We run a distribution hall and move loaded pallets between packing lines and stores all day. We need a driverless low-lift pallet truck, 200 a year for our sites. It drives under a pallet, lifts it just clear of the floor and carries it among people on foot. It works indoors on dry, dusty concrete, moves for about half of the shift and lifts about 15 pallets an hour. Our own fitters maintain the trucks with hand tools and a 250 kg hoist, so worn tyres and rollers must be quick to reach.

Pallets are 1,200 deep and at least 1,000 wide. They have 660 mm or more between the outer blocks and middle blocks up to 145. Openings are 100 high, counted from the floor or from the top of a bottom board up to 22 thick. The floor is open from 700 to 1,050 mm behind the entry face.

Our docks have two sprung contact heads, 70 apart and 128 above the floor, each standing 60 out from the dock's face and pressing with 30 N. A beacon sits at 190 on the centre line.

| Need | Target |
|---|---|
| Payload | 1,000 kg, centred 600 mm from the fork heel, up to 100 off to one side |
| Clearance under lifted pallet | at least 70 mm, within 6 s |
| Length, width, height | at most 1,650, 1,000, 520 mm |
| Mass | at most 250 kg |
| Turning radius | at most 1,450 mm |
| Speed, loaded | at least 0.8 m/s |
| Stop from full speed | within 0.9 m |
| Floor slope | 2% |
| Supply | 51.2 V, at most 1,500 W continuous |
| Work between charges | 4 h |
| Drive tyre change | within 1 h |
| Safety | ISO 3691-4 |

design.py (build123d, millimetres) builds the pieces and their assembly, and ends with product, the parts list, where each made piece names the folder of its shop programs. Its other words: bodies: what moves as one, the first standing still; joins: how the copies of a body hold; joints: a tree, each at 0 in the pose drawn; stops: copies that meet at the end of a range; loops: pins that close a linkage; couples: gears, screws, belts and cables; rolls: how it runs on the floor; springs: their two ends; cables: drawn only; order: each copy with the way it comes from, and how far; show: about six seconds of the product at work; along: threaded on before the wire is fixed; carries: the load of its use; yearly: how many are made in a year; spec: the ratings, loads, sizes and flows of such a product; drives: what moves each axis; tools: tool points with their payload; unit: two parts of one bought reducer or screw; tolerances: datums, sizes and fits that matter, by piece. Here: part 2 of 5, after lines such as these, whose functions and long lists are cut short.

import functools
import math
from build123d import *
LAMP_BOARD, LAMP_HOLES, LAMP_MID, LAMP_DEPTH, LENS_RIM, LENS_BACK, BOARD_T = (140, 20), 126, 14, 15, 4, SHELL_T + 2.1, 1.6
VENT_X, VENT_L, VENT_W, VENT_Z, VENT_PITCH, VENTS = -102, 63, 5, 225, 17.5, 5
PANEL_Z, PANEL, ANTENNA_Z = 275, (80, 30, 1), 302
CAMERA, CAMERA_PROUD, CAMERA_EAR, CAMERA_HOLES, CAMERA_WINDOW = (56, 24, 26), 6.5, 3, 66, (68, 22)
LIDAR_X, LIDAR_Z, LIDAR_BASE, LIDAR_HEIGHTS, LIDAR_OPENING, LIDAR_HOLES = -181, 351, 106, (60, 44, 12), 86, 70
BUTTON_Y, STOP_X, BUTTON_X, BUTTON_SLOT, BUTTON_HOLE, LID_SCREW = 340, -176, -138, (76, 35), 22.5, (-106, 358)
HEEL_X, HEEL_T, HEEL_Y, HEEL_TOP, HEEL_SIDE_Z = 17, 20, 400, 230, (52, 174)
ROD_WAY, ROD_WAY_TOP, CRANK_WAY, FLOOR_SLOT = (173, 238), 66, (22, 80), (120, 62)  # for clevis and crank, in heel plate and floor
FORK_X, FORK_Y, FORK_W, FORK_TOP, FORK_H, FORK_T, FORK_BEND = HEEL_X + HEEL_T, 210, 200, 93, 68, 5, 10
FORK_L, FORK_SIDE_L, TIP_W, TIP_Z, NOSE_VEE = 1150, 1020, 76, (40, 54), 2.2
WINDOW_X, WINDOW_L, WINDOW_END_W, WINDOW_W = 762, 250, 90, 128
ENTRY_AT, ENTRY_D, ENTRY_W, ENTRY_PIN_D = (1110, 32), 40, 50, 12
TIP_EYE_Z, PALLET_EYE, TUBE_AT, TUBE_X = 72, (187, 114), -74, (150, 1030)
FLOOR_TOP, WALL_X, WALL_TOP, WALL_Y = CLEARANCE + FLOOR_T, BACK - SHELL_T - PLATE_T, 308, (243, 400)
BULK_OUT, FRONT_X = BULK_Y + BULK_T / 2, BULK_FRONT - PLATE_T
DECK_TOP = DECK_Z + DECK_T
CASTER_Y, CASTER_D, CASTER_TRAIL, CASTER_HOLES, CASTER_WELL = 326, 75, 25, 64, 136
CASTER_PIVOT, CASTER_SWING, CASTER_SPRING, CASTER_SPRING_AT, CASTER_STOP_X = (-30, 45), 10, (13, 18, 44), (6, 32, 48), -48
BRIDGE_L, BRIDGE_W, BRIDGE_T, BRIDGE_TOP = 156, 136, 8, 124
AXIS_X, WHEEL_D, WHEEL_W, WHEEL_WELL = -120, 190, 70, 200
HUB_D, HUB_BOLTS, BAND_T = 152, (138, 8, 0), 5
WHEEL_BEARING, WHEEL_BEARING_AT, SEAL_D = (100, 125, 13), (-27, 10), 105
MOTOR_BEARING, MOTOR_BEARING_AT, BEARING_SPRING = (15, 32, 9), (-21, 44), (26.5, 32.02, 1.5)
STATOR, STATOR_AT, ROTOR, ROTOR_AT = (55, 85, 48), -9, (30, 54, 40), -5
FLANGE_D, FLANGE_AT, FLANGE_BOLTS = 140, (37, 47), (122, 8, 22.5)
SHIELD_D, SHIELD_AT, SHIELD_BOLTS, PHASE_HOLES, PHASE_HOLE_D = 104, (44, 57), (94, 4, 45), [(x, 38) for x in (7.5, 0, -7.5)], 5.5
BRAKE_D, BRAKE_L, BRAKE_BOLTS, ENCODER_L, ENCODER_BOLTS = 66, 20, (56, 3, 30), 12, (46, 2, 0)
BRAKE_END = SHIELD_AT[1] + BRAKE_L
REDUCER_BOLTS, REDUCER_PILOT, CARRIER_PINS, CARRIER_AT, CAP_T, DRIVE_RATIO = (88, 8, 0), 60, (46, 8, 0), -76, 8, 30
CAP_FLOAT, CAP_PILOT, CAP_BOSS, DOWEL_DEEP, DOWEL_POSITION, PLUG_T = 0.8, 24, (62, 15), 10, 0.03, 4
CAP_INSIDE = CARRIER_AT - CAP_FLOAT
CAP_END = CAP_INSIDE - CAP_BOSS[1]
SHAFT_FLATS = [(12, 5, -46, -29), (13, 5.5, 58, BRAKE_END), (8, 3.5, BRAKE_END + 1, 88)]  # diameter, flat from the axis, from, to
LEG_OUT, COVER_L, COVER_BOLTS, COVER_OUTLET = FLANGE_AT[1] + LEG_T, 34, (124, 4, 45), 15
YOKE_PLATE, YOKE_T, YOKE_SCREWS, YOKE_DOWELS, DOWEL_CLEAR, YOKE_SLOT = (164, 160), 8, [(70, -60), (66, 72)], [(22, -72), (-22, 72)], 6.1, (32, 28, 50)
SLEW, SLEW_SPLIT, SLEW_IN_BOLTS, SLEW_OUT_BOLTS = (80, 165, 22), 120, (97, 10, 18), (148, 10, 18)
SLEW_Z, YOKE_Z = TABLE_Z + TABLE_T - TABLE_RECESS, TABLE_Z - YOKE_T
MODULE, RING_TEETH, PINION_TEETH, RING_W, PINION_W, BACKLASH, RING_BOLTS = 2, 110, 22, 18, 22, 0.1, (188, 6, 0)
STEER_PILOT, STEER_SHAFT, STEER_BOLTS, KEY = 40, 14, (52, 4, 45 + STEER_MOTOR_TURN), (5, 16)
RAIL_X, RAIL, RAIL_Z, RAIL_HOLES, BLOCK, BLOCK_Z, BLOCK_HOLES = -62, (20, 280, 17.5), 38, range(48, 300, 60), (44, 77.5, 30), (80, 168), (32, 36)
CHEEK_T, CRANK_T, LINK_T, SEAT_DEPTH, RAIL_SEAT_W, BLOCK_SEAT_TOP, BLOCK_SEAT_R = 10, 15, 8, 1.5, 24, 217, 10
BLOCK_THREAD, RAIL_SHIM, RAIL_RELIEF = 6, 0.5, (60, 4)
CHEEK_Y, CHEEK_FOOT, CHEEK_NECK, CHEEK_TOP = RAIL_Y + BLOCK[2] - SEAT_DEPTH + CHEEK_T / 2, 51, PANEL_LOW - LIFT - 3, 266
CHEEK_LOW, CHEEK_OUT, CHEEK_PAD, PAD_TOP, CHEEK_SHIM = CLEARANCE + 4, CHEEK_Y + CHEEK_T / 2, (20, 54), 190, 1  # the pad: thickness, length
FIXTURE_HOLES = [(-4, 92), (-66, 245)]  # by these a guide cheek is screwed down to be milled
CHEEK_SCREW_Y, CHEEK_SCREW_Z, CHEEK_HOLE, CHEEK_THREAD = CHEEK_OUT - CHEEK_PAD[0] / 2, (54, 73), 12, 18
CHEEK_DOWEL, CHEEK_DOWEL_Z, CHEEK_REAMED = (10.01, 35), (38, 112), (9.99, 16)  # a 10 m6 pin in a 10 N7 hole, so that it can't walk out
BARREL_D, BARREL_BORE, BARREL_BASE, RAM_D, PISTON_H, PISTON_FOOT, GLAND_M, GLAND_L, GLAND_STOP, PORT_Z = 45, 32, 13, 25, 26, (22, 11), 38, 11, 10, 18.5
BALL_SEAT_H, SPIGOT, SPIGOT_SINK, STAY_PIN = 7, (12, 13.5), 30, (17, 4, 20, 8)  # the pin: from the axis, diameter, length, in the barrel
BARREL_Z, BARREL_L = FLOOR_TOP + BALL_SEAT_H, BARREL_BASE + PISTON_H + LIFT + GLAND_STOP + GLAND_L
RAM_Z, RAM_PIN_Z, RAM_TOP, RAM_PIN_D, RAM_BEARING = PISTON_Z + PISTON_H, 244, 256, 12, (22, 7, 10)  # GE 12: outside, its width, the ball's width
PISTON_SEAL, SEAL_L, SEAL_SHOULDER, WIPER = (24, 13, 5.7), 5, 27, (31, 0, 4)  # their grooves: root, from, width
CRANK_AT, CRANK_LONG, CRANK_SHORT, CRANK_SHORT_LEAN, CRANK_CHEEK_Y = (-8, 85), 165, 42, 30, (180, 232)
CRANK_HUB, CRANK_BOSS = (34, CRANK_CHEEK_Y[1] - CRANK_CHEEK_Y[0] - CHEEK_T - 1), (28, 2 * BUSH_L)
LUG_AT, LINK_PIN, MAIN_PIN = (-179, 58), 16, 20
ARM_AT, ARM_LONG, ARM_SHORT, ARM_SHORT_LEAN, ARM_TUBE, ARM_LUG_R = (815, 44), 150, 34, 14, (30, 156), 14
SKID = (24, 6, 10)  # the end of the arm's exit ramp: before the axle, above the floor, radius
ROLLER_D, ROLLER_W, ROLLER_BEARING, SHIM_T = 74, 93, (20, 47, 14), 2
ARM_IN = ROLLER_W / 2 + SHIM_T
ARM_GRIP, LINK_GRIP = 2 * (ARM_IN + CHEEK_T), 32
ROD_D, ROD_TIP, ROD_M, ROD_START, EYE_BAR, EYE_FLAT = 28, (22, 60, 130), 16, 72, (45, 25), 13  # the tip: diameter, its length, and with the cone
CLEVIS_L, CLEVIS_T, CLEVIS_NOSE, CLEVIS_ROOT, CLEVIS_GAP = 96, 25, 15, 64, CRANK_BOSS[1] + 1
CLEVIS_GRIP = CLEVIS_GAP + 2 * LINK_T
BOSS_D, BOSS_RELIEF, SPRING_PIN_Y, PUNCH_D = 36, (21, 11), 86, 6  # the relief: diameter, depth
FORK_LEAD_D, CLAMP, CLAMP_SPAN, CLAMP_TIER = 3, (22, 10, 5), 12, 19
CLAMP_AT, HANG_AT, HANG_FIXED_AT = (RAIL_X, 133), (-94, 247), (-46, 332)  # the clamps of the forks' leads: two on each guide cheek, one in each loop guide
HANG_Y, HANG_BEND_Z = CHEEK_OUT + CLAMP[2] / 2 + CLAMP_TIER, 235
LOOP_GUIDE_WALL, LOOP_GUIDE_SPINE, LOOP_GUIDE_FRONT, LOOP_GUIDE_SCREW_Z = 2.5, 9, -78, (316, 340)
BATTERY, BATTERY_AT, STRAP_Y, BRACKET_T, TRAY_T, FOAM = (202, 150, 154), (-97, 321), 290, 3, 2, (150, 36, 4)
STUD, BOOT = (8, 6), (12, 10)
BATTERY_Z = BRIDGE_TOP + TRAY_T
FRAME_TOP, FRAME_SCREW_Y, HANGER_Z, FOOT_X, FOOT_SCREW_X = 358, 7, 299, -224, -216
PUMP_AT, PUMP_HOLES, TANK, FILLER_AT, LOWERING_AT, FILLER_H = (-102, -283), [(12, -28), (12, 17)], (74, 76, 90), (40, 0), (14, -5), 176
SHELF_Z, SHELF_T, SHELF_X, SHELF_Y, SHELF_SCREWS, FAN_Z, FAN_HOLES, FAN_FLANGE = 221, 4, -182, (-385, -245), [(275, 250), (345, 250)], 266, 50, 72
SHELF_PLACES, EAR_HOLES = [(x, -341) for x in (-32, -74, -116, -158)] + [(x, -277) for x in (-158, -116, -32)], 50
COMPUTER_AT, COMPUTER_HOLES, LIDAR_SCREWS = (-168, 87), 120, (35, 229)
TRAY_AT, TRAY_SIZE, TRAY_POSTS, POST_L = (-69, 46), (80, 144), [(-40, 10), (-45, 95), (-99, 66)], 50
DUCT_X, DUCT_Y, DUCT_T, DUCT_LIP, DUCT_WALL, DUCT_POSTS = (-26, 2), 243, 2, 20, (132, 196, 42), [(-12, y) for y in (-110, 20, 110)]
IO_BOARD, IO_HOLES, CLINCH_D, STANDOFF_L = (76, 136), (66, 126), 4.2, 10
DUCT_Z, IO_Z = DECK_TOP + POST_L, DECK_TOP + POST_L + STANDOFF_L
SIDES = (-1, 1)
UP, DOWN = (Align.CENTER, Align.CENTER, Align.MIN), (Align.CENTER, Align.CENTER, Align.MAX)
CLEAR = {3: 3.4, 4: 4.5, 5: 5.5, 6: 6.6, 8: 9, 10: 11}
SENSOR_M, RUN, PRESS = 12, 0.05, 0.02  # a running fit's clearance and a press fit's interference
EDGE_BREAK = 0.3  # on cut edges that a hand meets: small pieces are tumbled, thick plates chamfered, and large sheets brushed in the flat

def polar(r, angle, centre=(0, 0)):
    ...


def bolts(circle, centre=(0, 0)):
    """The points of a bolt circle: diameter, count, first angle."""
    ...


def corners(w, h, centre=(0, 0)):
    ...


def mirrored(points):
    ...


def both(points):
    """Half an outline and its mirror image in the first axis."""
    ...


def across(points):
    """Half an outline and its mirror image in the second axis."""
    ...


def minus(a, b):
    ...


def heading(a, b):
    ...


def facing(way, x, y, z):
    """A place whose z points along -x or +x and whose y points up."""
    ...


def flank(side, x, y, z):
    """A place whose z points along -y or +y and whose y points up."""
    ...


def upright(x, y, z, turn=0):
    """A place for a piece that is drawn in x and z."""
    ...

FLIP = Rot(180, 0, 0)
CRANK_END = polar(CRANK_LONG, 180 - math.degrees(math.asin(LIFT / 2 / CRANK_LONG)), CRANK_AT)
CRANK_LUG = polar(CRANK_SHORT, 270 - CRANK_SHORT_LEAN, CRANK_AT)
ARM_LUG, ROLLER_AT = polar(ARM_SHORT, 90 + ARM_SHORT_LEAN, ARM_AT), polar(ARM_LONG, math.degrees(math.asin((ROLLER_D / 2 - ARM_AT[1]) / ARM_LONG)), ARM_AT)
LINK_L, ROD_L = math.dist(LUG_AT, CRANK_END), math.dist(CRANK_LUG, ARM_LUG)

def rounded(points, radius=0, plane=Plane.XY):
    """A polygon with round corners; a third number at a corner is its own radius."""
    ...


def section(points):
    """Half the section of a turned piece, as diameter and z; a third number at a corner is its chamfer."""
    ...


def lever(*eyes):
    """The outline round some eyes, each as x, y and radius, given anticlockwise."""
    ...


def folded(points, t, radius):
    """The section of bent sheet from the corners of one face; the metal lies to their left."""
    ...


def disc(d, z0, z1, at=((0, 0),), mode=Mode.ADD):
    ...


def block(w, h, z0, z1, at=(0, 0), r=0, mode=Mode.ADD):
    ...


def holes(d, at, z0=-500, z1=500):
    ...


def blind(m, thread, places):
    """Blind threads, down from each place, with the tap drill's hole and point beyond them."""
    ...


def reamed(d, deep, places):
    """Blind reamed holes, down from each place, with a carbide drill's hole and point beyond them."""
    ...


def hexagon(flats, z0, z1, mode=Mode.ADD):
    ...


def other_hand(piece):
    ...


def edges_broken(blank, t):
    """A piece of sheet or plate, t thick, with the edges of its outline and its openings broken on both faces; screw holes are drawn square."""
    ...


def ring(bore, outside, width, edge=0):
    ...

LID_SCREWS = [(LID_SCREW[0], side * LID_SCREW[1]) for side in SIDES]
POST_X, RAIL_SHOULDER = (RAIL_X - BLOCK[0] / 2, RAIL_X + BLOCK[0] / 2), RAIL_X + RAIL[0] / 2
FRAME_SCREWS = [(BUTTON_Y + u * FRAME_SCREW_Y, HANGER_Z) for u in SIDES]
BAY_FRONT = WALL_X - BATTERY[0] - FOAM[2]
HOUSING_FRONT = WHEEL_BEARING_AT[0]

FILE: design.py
def make_motor_housing():
    # The wheel's axle: the stator is bonded inside it, the hub's bearings and seal sit on it.
    seat, shoulder = WHEEL_BEARING[0] - 0.02, WHEEL_BEARING_AT[1] + WHEEL_BEARING[2]
    wall, lip = MOTOR_BEARING_AT[0] + MOTOR_BEARING[2], HOUSING_FRONT + 2
    with BuildPart() as housing:
        revolve(section([(REDUCER_PILOT, HOUSING_FRONT, 0.3), (seat, HOUSING_FRONT, 1), (seat, shoulder), (SEAL_D, shoulder, 0.8), (SEAL_D, FLANGE_AT[0]), (FLANGE_D, FLANGE_AT[0], 0.5),
                         (FLANGE_D, FLANGE_AT[1], 0.5), (SHIELD_D, FLANGE_AT[1], 0.5), (SHIELD_D, SHIELD_AT[0]), (STATOR[1], SHIELD_AT[0], 0.5), (STATOR[1], STATOR_AT), (STATOR[1] - 6, STATOR_AT),
                         (STATOR[1] - 6, wall), (MOTOR_BEARING[1], wall, 0.5), (MOTOR_BEARING[1], MOTOR_BEARING_AT[0]), (26, MOTOR_BEARING_AT[0]), (26, lip), (REDUCER_PILOT, lip)]), Axis.Z)
        holes(6, bolts(FLANGE_BOLTS))
        blind(5, 9.5, [Pos(x, y, HOUSING_FRONT) * FLIP for x, y in bolts(REDUCER_BOLTS)])
        blind(4, 9, [Pos(x, y, SHIELD_AT[0]) for x, y in bolts(SHIELD_BOLTS)])
    return housing.part


def make_end_shield():
    # Its bearing floats against a wave spring.
    (z0, z1), d, deep = SHIELD_AT, SHIELD_D - RUN, MOTOR_BEARING[2] + BEARING_SPRING[2]
    with BuildPart() as shield:
        revolve(section([(MOTOR_BEARING[1], z0, 0.5), (d, z0, 0.5), (d, z1, 1), (26, z1, 0.5), (26, z0 + deep), (MOTOR_BEARING[1], z0 + deep)]), Axis.Z)
        holes(CLEAR[4], bolts(SHIELD_BOLTS))
        holes(4, bolts(BRAKE_BOLTS))
        holes(PHASE_HOLE_D, PHASE_HOLES)  # one sleeved 4 mm2 core in each
    return shield.part


def make_rotor_shaft():
    # Sun, brake hub and encoder hub are driven by flats and secured with retaining compound.
    journal, core = MOTOR_BEARING[0] + 0.01, ROTOR[0] - RUN
    (sun, _, start, _), (brake, *_), (encoder, _, _, end) = SHAFT_FLATS
    steps = [(sun - RUN, MOTOR_BEARING_AT[0] - 2), (journal, MOTOR_BEARING_AT[0] + MOTOR_BEARING[2]), (19, ROTOR_AT - 3), (34, ROTOR_AT), (core, ROTOR_AT + ROTOR[2]),
             (19, MOTOR_BEARING_AT[1]), (journal, MOTOR_BEARING_AT[1] + MOTOR_BEARING[2] + 1), (brake - RUN, BRAKE_END), (encoder - RUN, end)]
    outline = [(0, start), (steps[0][0], start, 0.5)]
    for (d, z), (then, _) in zip(steps, steps[1:]):
        outline += [(d, z, 0.3), (then, z)] if then < d else [(d, z), (then, z, 0.3)]
    with BuildPart() as shaft:
        revolve(section([*outline, (steps[-1][0], end, 0.5), (0, end)]), Axis.Z)
        for d, flat, z0, z1 in SHAFT_FLATS:
            block(4, d, z0, z1, (flat + 2, 0), mode=Mode.SUBTRACT)
    return shaft.part


HUB_FACE = BAND_T - WHEEL_W / 2


def make_wheel_hub():
    bore, d, inner = WHEEL_BEARING[1] - PRESS, HUB_D - RUN, WHEEL_BEARING_AT[0] + WHEEL_BEARING[2]
    with BuildPart() as hub:
        revolve(section([(bore, HUB_FACE, 0.5), (d, HUB_FACE, 1), (d, WHEEL_W / 2, 0.5), (bore, WHEEL_W / 2, 0.5), (bore, WHEEL_BEARING_AT[1]), (bore - 6, WHEEL_BEARING_AT[1]), (bore - 6, inner), (bore, inner)]), Axis.Z)
        blind(6, 14, [Pos(x, y, HUB_FACE) * FLIP for x, y in bolts(HUB_BOLTS)])
    return hub.part


SPACER_L = WHEEL_BEARING_AT[1] - WHEEL_BEARING_AT[0] - WHEEL_BEARING[2]


def make_bearing_spacer():
    return sleeve(WHEEL_BEARING[0] + 0.1, 106, SPACER_L)


def make_hub_cap():
    # Takes the carrier's torque to the hub, and clamps the tyre's flange. Its pins slide in the carrier and its spigot stops short of the outer bearing, so that only the bearings locate the wheel.
    # The pins stand in blind holes at both ends, so that they can't walk out. These are reamed in one holding, from the pilot bore, so that all eight enter the carrier.
    spigot, face, back, lip, boss = WHEEL_BEARING[1] - 0.08, -WHEEL_W / 2, CAP_INSIDE - CAP_T, HOUSING_FRONT - 0.2, CAP_BOSS[0]
    with BuildPart() as cap:
        revolve(section([(CAP_PILOT, CAP_END, 0.5), (boss, CAP_END, 1), (boss, back), (124, back, 3), (124, face - CAP_T), (150, face - CAP_T, 1), (150, face), (spigot, face), (spigot, lip, 0.5), (116, lip, 0.5),
                         (116, CAP_INSIDE), (CAP_PILOT, CAP_INSIDE, 0.5)]), Axis.Z)
        holes(CLEAR[6], bolts(HUB_BOLTS))
        reamed(6, DOWEL_DEEP, [Pos(x, y, CAP_INSIDE) for x, y in bolts(CARRIER_PINS)])
    return cap.part


def make_brake_cover():
    with BuildPart() as cover:
        disc(SHIELD_D + 6, 0, COVER_L)
        fillet(cover.edges().group_by(Axis.Z)[-1], 8)
        with BuildSketch():
            with PolarLocations(COVER_BOLTS[0] / 2 - 3, COVER_BOLTS[1], COVER_BOLTS[2]):
                SlotOverall(18, 12)
        extrude(amount=5)
        with BuildPart(mode=Mode.SUBTRACT) as room:
            disc(SHIELD_D, 0, COVER_L - 3)
            fillet(room.edges().group_by(Axis.Z)[-1], 5)
        holes(CLEAR[4], bolts(COVER_BOLTS))
        with BuildSketch(Plane.XZ.offset(-SHIELD_D / 2)):
            with Locations((0, COVER_OUTLET)):
                SlotOverall(42, 16)
        extrude(amount=8, both=True, mode=Mode.SUBTRACT)
    return cover.part


# ---------------------------------------------------------------- fork frame
CHEEK_SCREWS, CHEEK_DOWELS = (mirrored([(CHEEK_SCREW_Y, z) for z in row]) for row in (CHEEK_SCREW_Z, CHEEK_DOWEL_Z))


def heel_blank():
    foot, (y0, y1) = FORK_TOP - FORK_H + 4, ROD_WAY
    crank = [(FORK_Y - CRANK_WAY[0] / 2, ROD_WAY_TOP, 3), (FORK_Y - CRANK_WAY[0] / 2, CRANK_WAY[1], 6), (FORK_Y + CRANK_WAY[0] / 2, CRANK_WAY[1], 6), (FORK_Y + CRANK_WAY[0] / 2, ROD_WAY_TOP, 3)]
    outline = [(y0, foot, 3), (y0, ROD_WAY_TOP, 3), *crank, (y1, ROD_WAY_TOP, 3), (y1, foot, 3), (FORK_Y + FORK_W / 2 + 10, foot), (HEEL_Y, HEEL_SIDE_Z[0], 4), (HEEL_Y, HEEL_SIDE_Z[1], 4),
               (HEEL_Y - HEEL_TOP + HEEL_SIDE_Z[1], HEEL_TOP, 8)]
    with BuildPart() as blank:
        extrude(rounded(across(outline)), HEEL_T)
    return blank.part


def make_heel_plate():
    with BuildPart() as heel:
        add(edges_broken(heel_blank(), HEEL_T))
        holes(SENSOR_M, mirrored([PALLET_EYE]))
        holes(CHEEK_HOLE, CHEEK_SCREWS)  # each guide cheek finds its place within 1 either way
        holes(CHEEK_REAMED[0], CHEEK_DOWELS)  # reamed together with the guide cheeks, once these have found it
    return heel.part


FORK_UNDER = FORK_TOP - FORK_T
NOSE_PLAN, FORK_FLAT = [(FORK_SIDE_L + NOSE_VEE, FORK_W / 2), (FORK_L, TIP_W / 2)], FORK_W / 2 - FORK_T - FORK_BEND
NOSE_KNEE = NOSE_PLAN[0][0] + (FORK_FLAT - FORK_W / 2) / math.tan(math.radians(heading(*NOSE_PLAN)))


def fork_channel():
    half, foot, w0, w1 = FORK_W / 2, FORK_TOP - FORK_H, WINDOW_X - FORK_X, WINDOW_X - FORK_X + WINDOW_L
    with BuildPart() as fork:
        extrude(Plane.YZ * folded([(half, foot), (half, FORK_TOP), (-half, FORK_TOP), (-half, foot)], FORK_T, FORK_BEND), FORK_SIDE_L)
        extrude(rounded([(FORK_SIDE_L - 90, foot), (FORK_SIDE_L, foot), (FORK_SIDE_L, TIP_Z[0])], plane=Plane.XZ), half, both=True, mode=Mode.SUBTRACT)
        extrude(rounded(both([(w0, WINDOW_END_W / 2), (w0 + 28, WINDOW_W / 2), (w1 - 28, WINDOW_W / 2), (w1, WINDOW_END_W / 2)]), 10), FORK_TOP, mode=Mode.SUBTRACT)
        with Locations(upright(ARM_AT[0] - FORK_X, 0, ARM_AT[1])):
            Cylinder(MAIN_PIN / 2, FORK_W, mode=Mode.SUBTRACT)
    return fork.part


def fork_nose():
    """The tongue of the fork's top that runs on past its side walls."""
    with BuildPart() as nose:
        extrude(rounded(both([(FORK_SIDE_L - FORK_T, FORK_FLAT), (NOSE_KNEE, FORK_FLAT), (*NOSE_PLAN[1], FORK_T + FORK_BEND)]), plane=Plane.XY.offset(FORK_UNDER)), FORK_T)
    return nose.part


def bent_fork():
    with BuildPart() as fork:
        add([fork_channel(), fork_nose()])
    return fork.part


PUNCH_HOLES = [(ARM_AT[0] - FORK_X, u * SPRING_PIN_Y) for u in SIDES]


def make_fork():
    with BuildPart() as fork:
        add([edges_broken(fork_channel(), FORK_T), edges_broken(fork_nose(), FORK_T)])
        chamfer(fork.edges().filter_by(GeomType.CIRCLE).filter_by(lambda edge: edge.is_closed and abs(edge.arc_center.Y) > FORK_W / 2 - 1), EDGE_BREAK)  # the pivot holes' outer mouths
        holes(PUNCH_D, PUNCH_HOLES, FORK_UNDER - FORK_BEND / 2)  # for a punch, to drive the pivot's spring pins out downward
    return fork.part


def make_nose_band():
    # Runs on flush from the side walls, to which it is butt-welded, closes the tip and holds the tip sensor
    (x0, y0), (x1, y1) = NOSE_PLAN
    along, leg = Plane(Location((x0, y0, 0), (0, 0, heading(*NOSE_PLAN))) * upright(0, 0, 0)), math.dist(*NOSE_PLAN)
    with BuildPart() as band:
        extrude(Pos(0, 0, TIP_Z[0]) * folded([(x0, -y0), (x1, -y1), (x1, y1), (x0, y0)], FORK_T, FORK_BEND), FORK_UNDER - TIP_Z[0])
        with BuildPart(mode=Mode.SUBTRACT):
            extrude(rounded([(0, TIP_Z[0]), (leg + 40, TIP_Z[0]), (leg + 40, TIP_Z[1]), (leg - 20, TIP_Z[1])], plane=along), 60, both=True)
            extrude(rounded([(0, FORK_UNDER - FORK_BEND), (2 * FORK_BEND, FORK_UNDER), (0, FORK_UNDER)], plane=along), 2 * FORK_T, both=True)
            mirror(about=Plane.XZ)
        with Locations(facing(1, x1, 0, TIP_EYE_Z)):
            Cylinder(SENSOR_M / 2, 4 * FORK_T, mode=Mode.SUBTRACT)
    return band.part


def make_nose_rib():
    # Ties the side walls where the nose turns in; the tip sensor's lead passes a corner
    half, corner = FORK_W / 2 - FORK_T, (-TUBE_AT - 8, FORK_UNDER - 14)
    with BuildPart() as rib:
        extrude(rounded(across([(half, TIP_Z[0]), (half, corner[1]), (*corner, 5), (corner[0], FORK_UNDER)])), FORK_T)
    return rib.part


BLOCK_SCREWS = [p for z in BLOCK_Z for p in corners(*BLOCK_HOLES, (RAIL_X, z))]
PAD_END = HEEL_X - CHEEK_SHIM
PAD_START, PAD_INNER = PAD_END - CHEEK_PAD[1], CHEEK_T / 2 - CHEEK_PAD[0]


def cheek_blank(stock=0):
    """The guide cheek as it is cut from plate; stock is left on the pad's end."""
    front, beak, end = POST_X[0] - 6, 17, PAD_END + stock
    with BuildPart() as blank:
        extrude(rounded([(end, CHEEK_LOW), (end, CHEEK_NECK), (5, CHEEK_NECK, 8), (DUCT_X[0] - 7, 188, 30), (POST_X[1], CHEEK_TOP, 15), (AXIS_X - beak, CHEEK_TOP, beak), (AXIS_X - beak, RAM_PIN_Z - beak, 12),
                         (front, RAM_PIN_Z - beak, 8), (front, CHEEK_FOOT, 6), (-18, CHEEK_FOOT, 8), (-8, CHEEK_LOW, 8)], plane=Plane.XY.offset(PAD_INNER)), CHEEK_PAD[0])
    return blank.part

def make_guide_cheek():
    # A load off centre twists it, so its pad runs at full thickness up to the blocks, and two dowels keep the pad from turning on the heel plate.
    # Rides on two guide blocks, and is screwed to the heel plate by its pad; no weld pulls it. Its beak lies in the ram's slot, its neck stays under the back panel, and its back clears the cable duct
    with BuildPart() as cheek:
        add(cheek_blank())
        for centre in ((PAD_START - 100, CHEEK_TOP), (PAD_START, PAD_TOP + CHEEK_TOP)):
            block(200, 2 * CHEEK_TOP, PAD_INNER, -CHEEK_T / 2, centre, mode=Mode.SUBTRACT)
        extrude(rounded([(AXIS_X, 0), (POST_X[1], 0), (POST_X[1], BLOCK_SEAT_TOP, BLOCK_SEAT_R), (AXIS_X, BLOCK_SEAT_TOP)], plane=Plane.XY.offset(-CHEEK_T / 2)), SEAT_DEPTH, mode=Mode.SUBTRACT)
        holes(4, [CLAMP_AT, HANG_AT])
        holes(CLEAR[5], BLOCK_SCREWS)
        holes(CLEAR[6], FIXTURE_HOLES)
        holes(RAM_BEARING[0], [(AXIS_X, RAM_PIN_Z)])
        threads, dowels = ([Location((PAD_END, z, CHEEK_SCREW_Y - CHEEK_Y), (0, 90, 0)) for z in row] for row in (CHEEK_SCREW_Z, CHEEK_DOWEL_Z))
        blind(10, CHEEK_THREAD, threads)
        reamed(*CHEEK_REAMED, dowels)
    return cheek.part


def make_right_guide_cheek():
    return other_hand(make_guide_cheek())


def make_cheek_shim():
    # Fitted, in thickness and taper, to the gap that is measured while the cheek's blocks stand on their rail; the forks must then sink by their own weight
    with BuildPart() as shim:
        block(CHEEK_PAD[0], CHEEK_NECK - CHEEK_LOW, 0, CHEEK_SHIM, (0, (CHEEK_NECK + CHEEK_LOW) / 2), 1)
        holes(CLEAR[10], [(0, z) for z in CHEEK_SCREW_Z + CHEEK_DOWEL_Z])
    return shim.part


def make_crank_cheek():
    heel, r = HEEL_X - CRANK_AT[0], CRANK_AT[1] - ROD_WAY_TOP
    with BuildPart() as cheek:
        with BuildSketch():
            Circle(r)
            Polygon((0, -r), (heel, -r), (heel, r - 4), polar(r, 81), align=None)
        extrude(amount=CHEEK_T / 2, both=True)
        holes(MAIN_PIN, [(0, 0)])
    return cheek.part


BOSS_IN = ARM_TUBE[1] / 2 + 0.5
BOSS_L = FORK_W / 2 - FORK_T - BOSS_IN


def make_pivot_boss():
    # Its bore is relieved at the inner end, so that the pin bears close to the fork's wall and can bend without tilting the boss in its weld
    wide, deep = BOSS_RELIEF
    with BuildPart() as boss:
        revolve(section([(wide, 0, 0.5), (BOSS_D, 0, 1), (BOSS_D, BOSS_L, 1), (MAIN_PIN, BOSS_L, 0.5), (MAIN_PIN, deep), (wide, deep - (wide - MAIN_PIN) / 2)]), Axis.Z)
        with Locations(Location((0, 0, SPRING_PIN_Y - BOSS_IN), (90, 0, 0))):
            Cylinder(5 / 2, BOSS_D, mode=Mode.SUBTRACT)
    return boss.part


WIRE_TUBE = (10, 12, TUBE_X[1] - TUBE_X[0])


def make_wire_tube():
    return ring(*WIRE_TUBE)


def make_entry_lug():
    with BuildPart() as lug:
        with BuildSketch():
            Circle(13)
            add(rounded(across([(13, 0), (20, FORK_UNDER - ENTRY_AT[1])])))
        extrude(amount=FORK_T / 2, both=True)
        holes(ENTRY_PIN_D, [(0, 0)])
    return lug.part


def make_entry_roller():
    half = ENTRY_W / 2
    with BuildPart() as roller:
        revolve(section([(ENTRY_PIN_D + 0.2, -half, 0.5), (ENTRY_D, -half, 2), (ENTRY_D, half, 2), (ENTRY_PIN_D + 0.2, half, 0.5)]), Axis.Z)
    return roller.part


# ---------------------------------------------------------------- lift linkage
def sleeve(bore, outside, length):
    with BuildPart() as part:
        revolve(section([(bore, -length / 2, 0.5), (outside, -length / 2, 0.5), (outside, length / 2, 0.5), (bore, length / 2, 0.5)]), Axis.Z)
    return part.part


def make_crank():
    end, lug = minus(CRANK_END, CRANK_AT), minus(CRANK_LUG, CRANK_AT)
    with BuildPart() as crank:
        with BuildSketch():
            add(lever((0, 0, 24), (*end, 18)))
            add(lever((0, 0, 24), (*lug, 21)))
            fillet(vertices().sort_by_distance((-28, -14, 0))[0], 8)
        extrude(amount=CRANK_T / 2, both=True)
        holes(CRANK_HUB[0] + 0.4, [(0, 0)])
        holes(CRANK_BOSS[0] + 0.4, [lug])
        holes(LINK_PIN + 2, [end])
    return crank.part


def make_crank_hub():
    return sleeve(MAIN_PIN + 3, *CRANK_HUB)


def make_crank_boss():
    # Two bushes share the rod's force: 34 MPa at the rated load, and 56 with it 100 off centre.
    return sleeve(LINK_PIN + 2, *CRANK_BOSS)


def clevis_blank():
    """About the pin; the rod lies along x."""
    outer, inner = CLEVIS_GRIP / 2, CLEVIS_GAP / 2
    with BuildPart() as blank:
        extrude(rounded(both([(CLEVIS_ROOT, inner, 5), (-CLEVIS_NOSE, inner, 1), (-CLEVIS_NOSE, outer, 1), (CLEVIS_ROOT + 8, outer, 10), (CLEVIS_L, inner, 2)]), plane=Plane.XZ), CLEVIS_T / 2, both=True)
    return blank.part


def make_clevis():
    with BuildPart() as clevis:
        add(clevis_blank())
        holes(LINK_PIN, [(0, 0)])
        with Locations(Location((CLEVIS_ROOT, 0, 0), (0, 90, 0))):
            Cylinder(ROD_M / 2, CLEVIS_L, align=UP, mode=Mode.SUBTRACT)
    return clevis.part


def make_tie_link():
    with BuildPart() as link:
        extrude(lever((0, 0, 17), (LINK_L, 0, 17)), LINK_T / 2, both=True)
        holes(LINK_PIN, [(0, 0), (LINK_L, 0)])
    return link.part


ROD_END, ROD_THREAD = ROD_L - EYE_FLAT - ROD_START, 48


def make_push_rod():
    # Carries 16 kN at the rated load, 27 with it 100 off centre, and 32 with all that the relief valve lets it lift; with its threaded neck it resists 39 (EN 1993, curve c).
    # Its tip passes under the fork's top, and its thread in the clevis levels the fork.
    tip, straight, cone = ROD_TIP
    with BuildPart() as rod:
        revolve(section([(0, 0), (ROD_M, 0, 1.5), (ROD_M, ROD_THREAD + 6), (ROD_D, ROD_THREAD + 12), (ROD_D, ROD_END - cone), (tip, ROD_END - straight), (tip, ROD_END, 3), (0, ROD_END)]), Axis.Z)
    return rod.part


def make_rod_eye():
    # A solid bar, deep behind the pin, since it spans from bush to bush with the rod at its middle.
    bore, half = LINK_PIN + 2, ARM_IN - 0.5
    with BuildPart() as eye:
        block(*EYE_BAR, -half, half, (EYE_BAR[0] / 2 - EYE_FLAT, 0), 1)
        revolve(section([(0, -half), (bore + 1, -half), (bore, 0.5 - half), (bore, half - 0.5), (bore + 1, half), (0, half)]), Axis.Z, mode=Mode.SUBTRACT)
    return eye.part


def make_arm_cheek():
    # Its lower edge is the exit ramp: it starts level with the fork's, and lifts the roller on to a pallet's bottom board at 9 degrees. 220 N draw the empty forks out; the drive wheel grips 590.
    lug, axle, r = minus(ARM_LUG, ARM_AT), minus(ROLLER_AT, ARM_AT), ARM_AT[1] - FORK_TOP + FORK_H
    before, above, skid = SKID
    with BuildPart() as cheek:
        extrude(lever((0, 0, r), (axle[0] - before, above + skid - ARM_AT[1], skid), (*axle, r), (*lug, ARM_LUG_R)), CHEEK_T / 2, both=True)
        holes(ARM_TUBE[0] + 0.4, [(0, 0)])
        holes(MAIN_PIN, [axle])
        holes(LINK_PIN, [lug])
    return cheek.part


def make_arm_tube():
    return sleeve(MAIN_PIN + 3, *ARM_TUBE)


CLIPS = {12: (9, 18.5, 1.1), 16: (12, 23, 1.3), 20: (15, 29, 1.5)}  # DIN 6799 for each pin: groove, outside, thickness
PIN_PLAY, PIN_LAND, PIN_PRESS, CRANK_GRIP, ENTRY_GRIP = 0.8, 4.5, 0.05, CRANK_CHEEK_Y[1] - CRANK_CHEEK_Y[0] + CHEEK_T, ENTRY_W + 2 + 2 * FORK_T


def headed_pin(d, grip, fit=RUN):
    """A land under the head is pressed into the outer cheek, so that the pin doesn't turn; a clip secures it."""
    groove, _, t = CLIPS[d]
    shank, z0, z1 = d - fit, -grip - PIN_PLAY, -grip - PIN_PLAY - t - 0.05
    with BuildPart() as pin:
        revolve(section([(0, 3), (d + 6, 3, 0.5), (d + 6, 0), (d + PIN_PRESS, 0), (d + PIN_PRESS, -PIN_LAND), (shank, -PIN_LAND - 0.5), (shank, z0), (groove, z0), (groove, z1), (shank, z1), (shank, z1 - 3, 1), (0, z1 - 3)]), Axis.Z)
    return pin.part


def make_link_pin():
    return headed_pin(LINK_PIN, LINK_GRIP)


def make_clevis_pin():
    return headed_pin(LINK_PIN, CLEVIS_GRIP)


def make_ram_pin():
    return headed_pin(RAM_PIN_D, RAM_D)


def make_rod_pin():
    return headed_pin(LINK_PIN, ARM_GRIP)


def make_crank_pin():
    return headed_pin(MAIN_PIN, CRANK_GRIP)


def make_roller_axle():
    return headed_pin(MAIN_PIN, ARM_GRIP, 0.03)


def make_entry_pin():
    return headed_pin(ENTRY_PIN_D, ENTRY_GRIP, 0.2)


def make_pivot_pin():
    # The spring pins are tight in the bosses and pass it with play: they retain it, and carry none of its load.
    d, half = MAIN_PIN - RUN, FORK_W / 2
    with BuildPart() as pin:
        revolve(section([(0, -half), (d, -half, 1), (d, half, 1), (0, half)]), Axis.Z)
        with Locations(*(Location((0, 0, u * SPRING_PIN_Y), (90, 0, 0)) for u in SIDES)):
            Cylinder(CLEAR[5] / 2, MAIN_PIN, mode=Mode.SUBTRACT)
    return pin.part


# ---------------------------------------------------------------- cylinders
# Each stands on a ball seat and pushes through a spherical bearing, so that the rails alone guide the forks; this rocking is no joint
GLAND_PITCH, GLAND_NECK, PORT_M, VENT_D, LEAD_IN = 1.5, 3, 10, 2, 7
GLAND_FLANGE, GLAND_FLATS, PISTON_FLATS, STUD_M, STUD_L = 6, 41, 19, 16, 20


def make_barrel():
    # The seal goes in down a cone of 18 degrees. A washer on the spigot keeps the barrel on its seat, with 0.5 of play, and a pin keeps the port forward.
    top, core, (spigot, under), (out, pin, _, deep) = BARREL_L, GLAND_M - GLAND_PITCH, SPIGOT, STAY_PIN
    thread, runout = top - GLAND_L - 0.5, top - GLAND_L - GLAND_STOP + LEAD_IN
    with BuildPart() as barrel:
        revolve(section([(0, -under), (spigot, -under, 0.5), (spigot, 0), (BARREL_D, 0, 0.5), (BARREL_D, top, 0.5), (GLAND_M, top, 0.4), (GLAND_M, thread), (core, thread), (core, runout),
                         (BARREL_BORE, runout - LEAD_IN), (BARREL_BORE, BARREL_BASE), (0, BARREL_BASE)]), Axis.Z)
        blind(6, 11, [Pos(0, 0, -under) * FLIP])
        holes(pin, [(out, 0)], 0, deep)
        with Locations((out, 0, deep)):
            Cone(pin / 2, 0, 0.3 * pin, align=UP, mode=Mode.SUBTRACT)
        with Locations(facing(-1, -BARREL_D / 2, 0, PORT_Z)):
            Cylinder(PORT_M / 2, 20, mode=Mode.SUBTRACT)  # M10 x 1 oil port
        with Locations(facing(-1, -BARREL_D / 2, 0, runout + 1.2)):
            Cylinder(VENT_D / 2, 20, mode=Mode.SUBTRACT)  # vents the room above the piston
    return barrel.part


def make_gland():
    # Its sleeve stops the piston below the barrel's cone.
    bore, (root, z, w), neck, stop = RAM_D + 0.1, WIPER, GLAND_M - 2.4, (BARREL_BORE - 1, -GLAND_L - GLAND_STOP)
    with BuildPart() as gland:
        revolve(section([(bore, stop[1], 0.5), (*stop, 0.5), (stop[0], -GLAND_L), (GLAND_M, -GLAND_L, 1), (GLAND_M, -GLAND_NECK), (neck, -GLAND_NECK), (neck, 0), (BARREL_D, 0),
                         (BARREL_D, GLAND_FLANGE, 0.5), (bore, GLAND_FLANGE, 0.5), (bore, z + w), (root, z + w), (root, z), (bore, z)]), Axis.Z)
        for u in SIDES:
            block(10, BARREL_D, 1, GLAND_FLANGE, (u * (GLAND_FLATS / 2 + 5), 0), mode=Mode.SUBTRACT)
    return gland.part


def make_piston():
    # Its foot keeps the port open; its stud screws into the ram. The seal snaps over a low shoulder into a groove that is longer than itself, so that oil gets behind its lips.
    d, (foot, low), (root, z, w), top = BARREL_BORE - 0.06, PISTON_FOOT, PISTON_SEAL, PISTON_H
    with BuildPart() as piston:
        revolve(section([(0, 0), (foot, 0, 0.5), (foot, low), (SEAL_SHOULDER, low, 1), (SEAL_SHOULDER, z), (root, z), (root, z + w), (d, z + w), (d, top, 0.5), (STUD_M - 3, top), (STUD_M - 3, top + 4), (STUD_M, top + 4),
                         (STUD_M, top + STUD_L, 1.5), (0, top + STUD_L)]), Axis.Z)
        for u in SIDES:
            block(10, foot, 0, low - 3, (u * (PISTON_FLATS / 2 + 5), 0), mode=Mode.SUBTRACT)
    return piston.part


RAM_L, RAM_SLOT = RAM_TOP - RAM_Z, (CHEEK_T + 1.4, 35)


def make_ram():
    with BuildPart() as ram:
        revolve(section([(0, 0), (RAM_D, 0, 1.5), (RAM_D, RAM_L, 1.5), (0, RAM_L)]), Axis.Z)
        blind(STUD_M, STUD_L + 4, [FLIP])
        with BuildSketch(Plane.YZ):
            with Locations((0, RAM_L)):
                SlotOverall(2 * RAM_SLOT[1], RAM_SLOT[0], rotation=90)
        extrude(amount=RAM_D, both=True, mode=Mode.SUBTRACT)
        with Locations(upright(0, 0, RAM_PIN_Z - RAM_Z)):
            Cylinder(RAM_PIN_D / 2, RAM_D + 2, mode=Mode.SUBTRACT)
    return ram.part


# ---------------------------------------------------------------- brackets and boards
LIDAR_BRACKET_T, CAMERA_SCREWS = 6, [(u * CAMERA_HOLES / 2, 0) for u in SIDES]


def make_lidar_bracket():
    web = FRONT_X - LIDAR_BRACKET_T
    with BuildPart() as bracket:
        extrude(Plane.XZ * folded([(LIDAR_X + LIDAR_BASE / 2, LIDAR_Z), (web, LIDAR_Z), (web, LIDAR_SCREWS[1] - 14)], LIDAR_BRACKET_T, 6), 50, both=True)
        holes(CLEAR[5], corners(LIDAR_HOLES, LIDAR_HOLES, (LIDAR_X, 0)))
        with BuildSketch(Plane.YZ.offset(web)):
            with Locations(*mirrored([LIDAR_SCREWS])):
                SlotOverall(CLEAR[6] + 4, CLEAR[6], rotation=90)  # to level the scan
            with Locations((0, ANTENNA_Z)):
                SlotOverall(44, 24, rotation=90)  # for the antenna's plug
            with Locations((0, PANEL_Z)):
                RectangleRounded(CAMERA[0] + 1, CAMERA[1] + 1, 2)
                with Locations(*CAMERA_SCREWS):
                    Circle(3 / 2)
        extrude(amount=LIDAR_BRACKET_T, mode=Mode.SUBTRACT)
    return bracket.part


def make_button_frame():
    # Holds two buttons under the lid's pocket, and the lid's post; drawn about y = BUTTON_Y. Its screws are reached with the lid off.
    front, foot = BAY_FRONT - BRACKET_T, FLOOR_TOP + BRACKET_T
    with BuildPart() as frame:
        extrude(Plane.XZ * folded([(WALL_X, HANGER_Z - 11), (WALL_X, HANGER_Z + 17), (WALL_X - 5, FRAME_TOP), (front, FRAME_TOP), (front, foot), (FOOT_X, foot)], BRACKET_T, 3), 28, both=True)
        extrude(rounded(across([(16, 0), (16, 300), (28, 330), (28, FRAME_TOP + 1), (40, FRAME_TOP + 1), (40, -1)]), plane=Plane.YZ.offset(FOOT_X)), BAY_FRONT - FOOT_X, mode=Mode.SUBTRACT)
        holes(BUTTON_HOLE, [(STOP_X, 0), (BUTTON_X, 0)])
        holes(CLEAR[5], [(x, y - math.copysign(BUTTON_Y, y)) for x, y in LID_SCREWS])
        holes(6, [(FOOT_SCREW_X, 0)])
        with Locations(*(facing(1, WALL_X, y - BUTTON_Y, z) for y, z in FRAME_SCREWS)):
            Cylinder(6 / 2, 3 * BRACKET_T, mode=Mode.SUBTRACT)
    return frame.part


def make_battery_strap():
    # Presses the battery into its tray and against the wall through two foam pads, which take up 1 either way. Its screws are reached with the lid off.
    top, front = BATTERY_Z + BATTERY[2] + FOAM[2], BAY_FRONT
    with BuildPart() as strap:
        extrude(Plane.XZ * folded([(FOOT_X, FLOOR_TOP), (front, FLOOR_TOP), (front, top), (WALL_X, top), (WALL_X, WALL_TOP)], BRACKET_T, 3), 20, both=True)
        holes(6, [(FOOT_SCREW_X, 0)])
        with Locations(facing(1, WALL_X, 0, HANGER_Z)):
            Cylinder(6 / 2, 3 * BRACKET_T, mode=Mode.SUBTRACT)
    return strap.part


EAR_SCREWS = [(x, y + v * EAR_HOLES / 2) for x, y in SHELF_PLACES for v in SIDES]
FAN_SCREWS = corners(FAN_HOLES, FAN_HOLES, (VENT_X, FAN_Z))


def make_power_shelf():
    # The tank's filler and the lowering screw stand up through its opening.
    (y0, y1), bend = SHELF_Y, 2 * SHELF_T
    with BuildPart() as shelf:
        extrude(Plane.XZ.offset(-y1) * folded([(SHELF_X, SHELF_Z), (WALL_X, SHELF_Z), (WALL_X, SHELF_SCREWS[0][1] + 12)], SHELF_T, SHELF_T), y1 - y0 - bend - SHELF_T)
        extrude(Plane.YZ.offset(VENT_X) * folded([(y0, FAN_Z + 35), (y0, SHELF_Z), (y0 + 2 * bend, SHELF_Z)], SHELF_T, SHELF_T), FAN_FLANGE / 2, both=True)
        block(52, 32, SHELF_Z, SHELF_Z + SHELF_T, (PUMP_AT[0] + (FILLER_AT[0] + LOWERING_AT[0]) / 2 + 1, PUMP_AT[1] - 1), 6, Mode.SUBTRACT)
        holes(4, EAR_SCREWS)
        with BuildSketch(Plane.XZ.offset(-y0)):
            for up, length in ((-20, 36), (-10, 50), (0, 54), (10, 50), (20, 36)):  # the fan's finger guard
                with Locations((VENT_X, FAN_Z + up)):
                    SlotOverall(length, 6)
            with Locations(*FAN_SCREWS):
                Circle(4 / 2)
        extrude(amount=-SHELF_T, mode=Mode.SUBTRACT)
        with Locations(*(facing(1, WALL_X, -y, z) for y, z in SHELF_SCREWS)):
            Cylinder(6 / 2, 3 * SHELF_T, mode=Mode.SUBTRACT)
    return shelf.part


def make_electronics_plate():
    with BuildPart() as plate:
        block(*TRAY_SIZE, 0, BRACKET_T, r=5)
        holes(CLEAR[4], [minus(p, TRAY_AT) for p in TRAY_POSTS])
        holes(CLINCH_D, corners(*IO_HOLES))  # for self-clinching standoffs M3
    return plate.part


def make_cable_duct():
    # The leads that pass behind the guide cheeks lie in it, tied to its lip; a wall screens them from each rising cheek.
    (front, back), (y0, y1, high) = DUCT_X, DUCT_WALL
    with BuildPart() as duct:
        extrude(Plane.XZ * folded([(front + 3 * DUCT_T, 0), (back, 0), (back, DUCT_LIP)], DUCT_T, DUCT_T), DUCT_Y, both=True)
        for side in SIDES:
            extrude(Plane.XZ.offset(side * y0) * folded([(front, high), (front, 0), (front + 4 * DUCT_T, 0)], DUCT_T, DUCT_T), side * (y1 - y0))
        holes(CLEAR[4], DUCT_POSTS)
        with Locations(*(facing(1, back, y, DUCT_LIP - 6) for y in range(-225, 226, 50))):
            Cylinder(5 / 2, 3 * DUCT_T, mode=Mode.SUBTRACT)
        for x, d, heights in ((front, 3.2, LOOP_GUIDE_SCREW_Z), (back, 6, LOOP_GUIDE_SCREW_Z[:1])):  # for the loop guides' screws, and their driver
            with Locations(*(facing(1, x, side * HANG_Y, z - DUCT_Z) for side in SIDES for z in heights)):
                Cylinder(d / 2, 3 * DUCT_T, mode=Mode.SUBTRACT)
    return duct.part


def make_loop_guide():
    # A flat pocket that hangs on the duct's wall. The loop of the forks' leads rolls in it, away from cheek and relay; its taller wall takes the clamp of their fixed ends.
    slot, wall, front, back, top = CLAMP[2] / 2, LOOP_GUIDE_WALL, LOOP_GUIDE_FRONT, DUCT_X[0], DUCT_Z + DUCT_WALL[2]
    spine, middle = back - LOOP_GUIDE_SPINE, (HANG_AT[0] + HANG_FIXED_AT[0]) / 2
    r = spine - middle
    with BuildPart() as guide:
        extrude(rounded([(front, HANG_BEND_Z - r - wall, 3), (back, HANG_BEND_Z - r - wall, r + 6), (back, top), (front, top, 10)]), slot + wall, both=True)
        extrude(rounded([(front - 1, HANG_BEND_Z - r), (spine, HANG_BEND_Z - r, r), (spine, top + 1), (front - 1, top + 1)]), slot, both=True, mode=Mode.SUBTRACT)
        block(spine - front, 2 * (top - HANG_FIXED_AT[1] + CLAMP[1]), -slot - wall, 0, ((spine + front) / 2, top), mode=Mode.SUBTRACT)
        holes(CLEAR[4], [HANG_FIXED_AT])
        with Locations(*(Location((back, z, 0), (0, 90, 0)) for z in LOOP_GUIDE_SCREW_Z)):
            Cylinder(2.3 / 2, LOOP_GUIDE_SPINE, align=DOWN, mode=Mode.SUBTRACT)
    return guide.part


def make_io_board():
    with BuildPart() as board:
        block(*IO_BOARD, 0, BOARD_T, r=3)
        holes(3.2, corners(*IO_HOLES))
    return board.part


# ---------------------------------------------------------------- standard parts
HEADS = {"ISO4762": {3: (5.5, 3), 4: (7, 4), 5: (8.5, 5), 6: (10, 6), 10: (16, 10)}, "ISO7380": {3: (5.7, 1.65), 4: (7.6, 2.2), 5: (9.5, 2.75), 6: (10.5, 3.3)}}


@functools.cache
def screw(name):
    """A socket screw by its standard name."""
    kind, size = name.split(" M")
    m, length = map(int, size.split("x"))
    d, top = HEADS[kind][m]
    head = [(m, 0), (d, 0), *([(d, top, m / 10)] if kind == "ISO4762" else [(d, 0.15 * top), (0.82 * d, 0.62 * top), (0.6 * d, top)])]
    with BuildPart() as part:
        revolve(section([(0, -length), (m, -length, min(0.12 * m, 0.6)), *head, (0, top)]), Axis.Z)
        hexagon((0.8 if kind == "ISO4762" else 0.5) * m, 0.45 * top, top, Mode.SUBTRACT)
    return part.part


def tapping_screw(d, length=9.5):
    with BuildPart() as part:
        revolve(section([(0, -length), (0.2 * d, -length), (d, 0.8 * d - length), (d, 0), (1.9 * d, 0), (1.9 * d, 0.48 * d), (1.24 * d, 0.83 * d), (0, 0.83 * d)]), Axis.Z)
    return part.part


def nut(m, flats, high):
    with BuildPart() as part:
        hexagon(flats, 0, high)
        holes(m, [(0, 0)])
    return part.part


def make_ball_seat():
    # DIN 6319 D, with a cone of 120 degrees.
    with BuildPart() as seat:
        revolve(section([(14.2, 0), (24, 0), (24, 5), (22, 5), (14.2, 5 - 3.9 * math.tan(math.radians(30)))]), Axis.Z)
    return seat.part


def make_ball_washer():
    # DIN 6319 C, as it lies in its seat.
    r = 17
    with BuildPart() as washer:
        add(ring(13, 24, BALL_SEAT_H))
        with Locations((0, 0, 5 - 11 * math.tan(math.radians(30)) + r / math.cos(math.radians(30)))):
            Sphere(r, mode=Mode.INTERSECT)
    return washer.part


def make_ram_bearing():
    # GE 12; its ball and its ring are drawn as one
    outside, wide, ball = RAM_BEARING
    with BuildPart() as part:
        disc(outside + PRESS, -wide / 2, wide / 2)
        disc(15, -ball / 2, ball / 2)
        holes(RAM_PIN_D, [(0, 0)])
    return part.part


def make_cable_lug():
    with BuildPart() as lug:
        extrude(lever((0, 0, 5), (12, 0, 2.5)), 1)
        with Locations(facing(1, 9, 0, -1.5)):
            Cylinder(2.8, 9, align=UP)
        holes(5.3, [(0, 0)])
    return lug.part


def e_clip(groove, outside, t):
    with BuildPart() as clip:
        add(ring(groove, outside, t))
        block(outside, 0.85 * groove, 0, t, (outside / 2, 0), mode=Mode.SUBTRACT)
    return clip.part


def bearing(bore, outside, width, split_at):
    """The inner and the outer ring of a bearing."""
    return ring(bore, split_at, width), ring(split_at + 0.6, outside, width, 0.3)


def dowel(d, length):
    with BuildPart() as pin:
        revolve(section([(0, 0), (d, 0, d / 10), (d, length, d / 10), (0, length)]), Axis.Z)
    return pin.part


def make_cheek_dowel():
    # ISO 8735; the M6 thread in its outer end, by which it is pulled, is drawn as its core hole
    with BuildPart() as pin:
        add(dowel(*CHEEK_DOWEL))
        holes(5, [(0, 0)], CHEEK_DOWEL[1] - 16)
    return pin.part


def pillar(m, flats, length, stud, deep=9):
    """A hexagon spacer with a stud below and a thread above."""
    with BuildPart() as part:
        hexagon(flats, 0, length)
        disc(m, -stud, 0)
        holes(m, [(0, 0)], length - deep)
    return part.part


# ---------------------------------------------------------------- bought units
def d_bore(d, flat, z0, z1):
    with BuildSketch(Plane.XY.offset(z0)) as bore:
        Circle(d / 2)
        with Locations((flat + 0.01, 0)):
            Rectangle(d, d, align=(Align.MIN, Align.CENTER), mode=Mode.SUBTRACT)
    extrude(bore.sketch, z1 - z0, mode=Mode.SUBTRACT)


def keyed_hub(outside, z0, z1, flat):
    with BuildPart() as hub:
        disc(outside, z0, z1)
        d_bore(*flat[:2], z0, z1)
    return hub.part


def tread(d, bore, width, r):
    with BuildPart() as tyre:
        disc(d, -width / 2, width / 2)
        fillet(tyre.edges().filter_by(GeomType.CIRCLE), r)
        holes(bore, [(0, 0)])
    return tyre.part


def make_tyre_band():
    with BuildPart() as band:
        revolve(section([(126, -WHEEL_W / 2), (HUB_D + 8, -WHEEL_W / 2), (HUB_D + 8, WHEEL_W / 2), (HUB_D, WHEEL_W / 2, 1), (HUB_D, HUB_FACE), (126, HUB_FACE)]), Axis.Z)
        holes(CLEAR[6], bolts(HUB_BOLTS))
    return band.part


def make_roller_core():
    half, seat, wide = ROLLER_W / 2, ROLLER_BEARING[1] - PRESS, ROLLER_BEARING[2]
    with BuildPart() as core:
        revolve(section([(seat, -half, 0.5), (58, -half), (58, half), (seat, half, 0.5), (seat, half - wide), (41, half - wide), (41, wide - half), (seat, wide - half)]), Axis.Z)
    return core.part


REDUCER_FLANGE = HOUSING_FRONT - 8


def make_reducer_ring():
    with BuildPart() as housing:
        revolve(section([(26, HOUSING_FRONT + 1.8), (REDUCER_PILOT - 0.03, HOUSING_FRONT + 1.8, 0.3), (REDUCER_PILOT - 0.03, HOUSING_FRONT), (108, HOUSING_FRONT), (108, REDUCER_FLANGE, 0.5), (78, REDUCER_FLANGE),
                         (78, CARRIER_AT + 6, 2), (58.1, CARRIER_AT + 6), (58.1, -48.9), (26, -48.9)]), Axis.Z)
        holes(CLEAR[5], bolts(REDUCER_BOLTS))
    return housing.part


def make_reducer_carrier():
    with BuildPart() as carrier:
        disc(58, CARRIER_AT, -49)
        disc(CAP_PILOT - RUN, CARRIER_AT - 4, CARRIER_AT)
        holes(DOWEL_CLEAR, bolts(CARRIER_PINS), CARRIER_AT, CARRIER_AT + DOWEL_DEEP)  # ordered reamed to this size: its 0.1 of room takes up the scatter of both hole circles
    return carrier.part


def make_hub_plug():
    with BuildPart() as plug:
        disc(CAP_PILOT + 0.3, 0, PLUG_T)
    return plug.part


def make_brake():
    with BuildPart() as brake:
        disc(BRAKE_D, SHIELD_AT[1], BRAKE_END)
        holes(26, [(0, 0)])
        holes(CLEAR[4], bolts(BRAKE_BOLTS))
        holes(3, bolts(ENCODER_BOLTS), BRAKE_END - 7)
    return brake.part


def make_encoder():
    with BuildPart() as encoder:
        disc(36, BRAKE_END, BRAKE_END + ENCODER_L + 1)
        block(ENCODER_BOLTS[0] + 8, 9, BRAKE_END, BRAKE_END + 3, r=4)
        holes(16.2, [(0, 0)], BRAKE_END, BRAKE_END + ENCODER_L)
        holes(CLEAR[3], bolts(ENCODER_BOLTS))
    return encoder.part


def make_slew_inner():
    with BuildPart() as inner:
        add(ring(SLEW[0], SLEW_SPLIT - 0.1, SLEW[2]))
        holes(5, bolts(SLEW_IN_BOLTS))
    return inner.part

SLEW_SEAT = SLEW[2] - 5.4


def make_slew_outer():
    with BuildPart() as outer:
        add(ring(SLEW_SPLIT, SLEW[1] - 0.04, SLEW[2], 0.6))
        holes(CLEAR[5], bolts(SLEW_OUT_BOLTS))
        holes(9.5, bolts(SLEW_OUT_BOLTS), SLEW_SEAT)
    return outer.part


STEER_FLANGE_BOLTS, STEER_PLUGS = (*STEER_BOLTS[:2], 45), [(105, 0), (130, 0)]
PINION_TOP = SLEW_Z + PINION_W - DECK_TOP


def make_steering_motor():
    with BuildPart() as motor:
        disc(STEER_PILOT - 0.03, -3, 0)
        disc(60, 0, 26)
        block(60, 60, 25, 85, r=10)
        extrude(rounded([(-30, 25), (30, 25), (30, 85), (-30, 85)], 6, Plane.YZ.offset(29)), 112)
        with Locations(facing(1, 141, 0, 55)):
            Cylinder(26, 18, align=UP)
        disc(14, 85, 90, STEER_PLUGS)
        holes(20.1, [(0, 0)], -3, 12)
        holes(5, bolts(STEER_FLANGE_BOLTS), 0, 11)
    return motor.part


def make_steering_shaft():
    end = PINION_TOP - PINION_W + 0.5
    with BuildPart() as shaft:
        disc(20, PINION_TOP, 11.9)
        disc(STEER_SHAFT - 0.02, end, PINION_TOP)
        block(6, KEY[0], PINION_TOP - 2 - KEY[1], PINION_TOP - 2, (STEER_SHAFT / 2, 0), mode=Mode.SUBTRACT)
        holes(5, [(0, 0)], end, end + 13)
    return shaft.part


def make_key():
    with BuildPart() as key:
        block(KEY[0], KEY[0] + PRESS, 0, KEY[1])
    return key.part


def rail_section(play=0):
    w, _, h = RAIL
    return rounded(across([(w / 2 + play, 0), (w / 2 + play, 5), (w / 2 - 3 + play, 7.5), (w / 2 - 3 + play, 10.5), (w / 2 + play, 13), (w / 2 + play, h + play)]), plane=Plane.XZ)


RAIL_SEAT = 9


def make_guide_rail():
    with BuildPart() as rail:
        extrude(rail_section(), -RAIL[1])
        holes(6, [(0, z - RAIL_Z) for z in RAIL_HOLES])
        holes(9.5, [(0, z - RAIL_Z) for z in RAIL_HOLES], RAIL_SEAT)
    return rail.part


def make_guide_block():
    # The square block of size 20, tapped M5 x 6.
    with BuildPart() as slider:
        block(BLOCK[0], 52, 4.6, BLOCK[2])
        block(BLOCK[0] - 1, BLOCK[1], 4.6, BLOCK[2] - 1)
        extrude(rail_section(0.05), BLOCK[1], both=True, mode=Mode.SUBTRACT)
        blind(5, BLOCK_THREAD, [Pos(x, y, BLOCK[2]) for x, y in corners(*BLOCK_HOLES)])
    return slider.part


CASTER_TOP = BRIDGE_TOP - BRIDGE_T


def make_caster_plate():
    with BuildPart() as plate:
        block(84, 84, CASTER_TOP - 5, CASTER_TOP, r=8)
        disc(62, CASTER_TOP - 12, CASTER_TOP - 5)
        disc(20, CASTER_TOP - 26, CASTER_TOP - 12)
        holes(CLEAR[6], corners(CASTER_HOLES, CASTER_HOLES))
    return plate.part


CASTER_SPRINGS = [(CASTER_SPRING_AT[0], side * CASTER_SPRING_AT[1]) for side in SIDES]
CASTER_HEAD, CASTER_AXLE = CASTER_SPRING_AT[2] + CASTER_SPRING[2], (CASTER_TRAIL, CASTER_D / 2)


def make_caster_fork():
    # The swivelling head, with the swing arm's post, the height screw that the arm rests on, and a buffer inside each spring.
    (px, pz), (sx, sy, seat), swing = CASTER_PIVOT, CASTER_SPRING_AT, math.radians(CASTER_SWING)
    with BuildPart() as fork:
        disc(62, CASTER_HEAD, CASTER_TOP - 12.1)
        block(20, 2 * sy + 20, CASTER_HEAD, CASTER_HEAD + 8, (sx, 0), 4)
        block(32, 24, CASTER_HEAD, CASTER_HEAD + 8, (CASTER_STOP_X + 9, 0), 4)
        extrude(rounded([(px - 9, pz - 9, 8), (px + 9, pz - 9, 8), (px + 9, CASTER_HEAD + 8), (px - 9, CASTER_HEAD + 8)], plane=Plane.XZ), 17.9, both=True)
        disc(8, pz + 4, CASTER_HEAD, [(CASTER_STOP_X, 0)])
        disc(8, pz + (seat - pz) / math.cos(swing) + (sx + 4 - px) * math.tan(swing), CASTER_HEAD, CASTER_SPRINGS)
        holes(20.1, [(0, 0)])
        with Locations(upright(px, 0, pz)):
            Cylinder(10.1 / 2, 40, mode=Mode.SUBTRACT)
    return fork.part


def make_caster_arm():
    (px, pz), (sx, sy, seat) = CASTER_PIVOT, CASTER_SPRING_AT
    with BuildPart() as arm:
        extrude(lever((px, pz, 10), (*CASTER_AXLE, 11)).moved(Plane.XZ.location), 22, both=True)
        block(px - CASTER_STOP_X + 4, 44, pz - 4, pz + 4, ((px + CASTER_STOP_X - 4) / 2, 0))
        block(20, 2 * sy + 20, seat - 4, seat, (sx, 0), 4)
        block(120, 36, 0, CASTER_HEAD, (CASTER_STOP_X + 64, 0), mode=Mode.SUBTRACT)
        for at, d in ((CASTER_PIVOT, 10), (CASTER_AXLE, 12)):
            with Locations(upright(at[0], 0, at[1])):
                Cylinder(d / 2, 46)
    return arm.part


def make_sensor():
    # M12 x 1 barrel; it looks along -z.
    with BuildPart() as sensor:
        disc(SENSOR_M, 0, 42)
        disc(9, 42, 45)
    return sensor.part


def make_short_sensor():
    with BuildPart() as sensor:
        disc(SENSOR_M, 0, 30)
        disc(9, 30, 33)
    return sensor.part


def make_port_fitting():
    with BuildPart() as fitting:
        disc(PORT_M, -6, 2)
        hexagon(14, 2, 9)
        disc(11, 9, 22)
        holes(4, [(0, 0)])
    return fitting.part


PUMP_H, PUMP_SEAT, PUMP_STUD_TOP, PUMP_PORTS, PUMP_STUDS = 75, 73, 82, [(-12, -15), (-12, 15)], [(-98, 0), (-116, 0)]


def make_power_pack():
    # Motor, valve block with two outlet elbows, tank, and the lowering valve's coil; the filler's neck with its dipstick and the screw for lowering by hand are reached with the lid off.
    with BuildPart() as pack:
        block(48, 78, 0, PUMP_H, r=2)
        with Locations(facing(-1, -24, 0, 38)):
            Cylinder(36, 102, align=UP)
        block(*TANK[:2], 2, 2 + TANK[2], (24 + TANK[0] / 2, 0), 8)
        with Locations(flank(-1, 0, -39, 20)):
            Cylinder(14, 36, align=UP)
        for at in PUMP_PORTS:
            block(20, 14, PUMP_H, PUMP_H + 15, at, 2)
        disc(STUD[0], 70, PUMP_STUD_TOP, PUMP_STUDS)
        for at, stem, knob in ((FILLER_AT, 16, 22), (LOWERING_AT, 6, 16)):
            disc(stem, 70, FILLER_H, [at])
            disc(knob, FILLER_H - 12, FILLER_H, [at])
        holes(CLEAR[6], PUMP_HOLES)
        holes(11, PUMP_HOLES, PUMP_SEAT)
    return pack.part
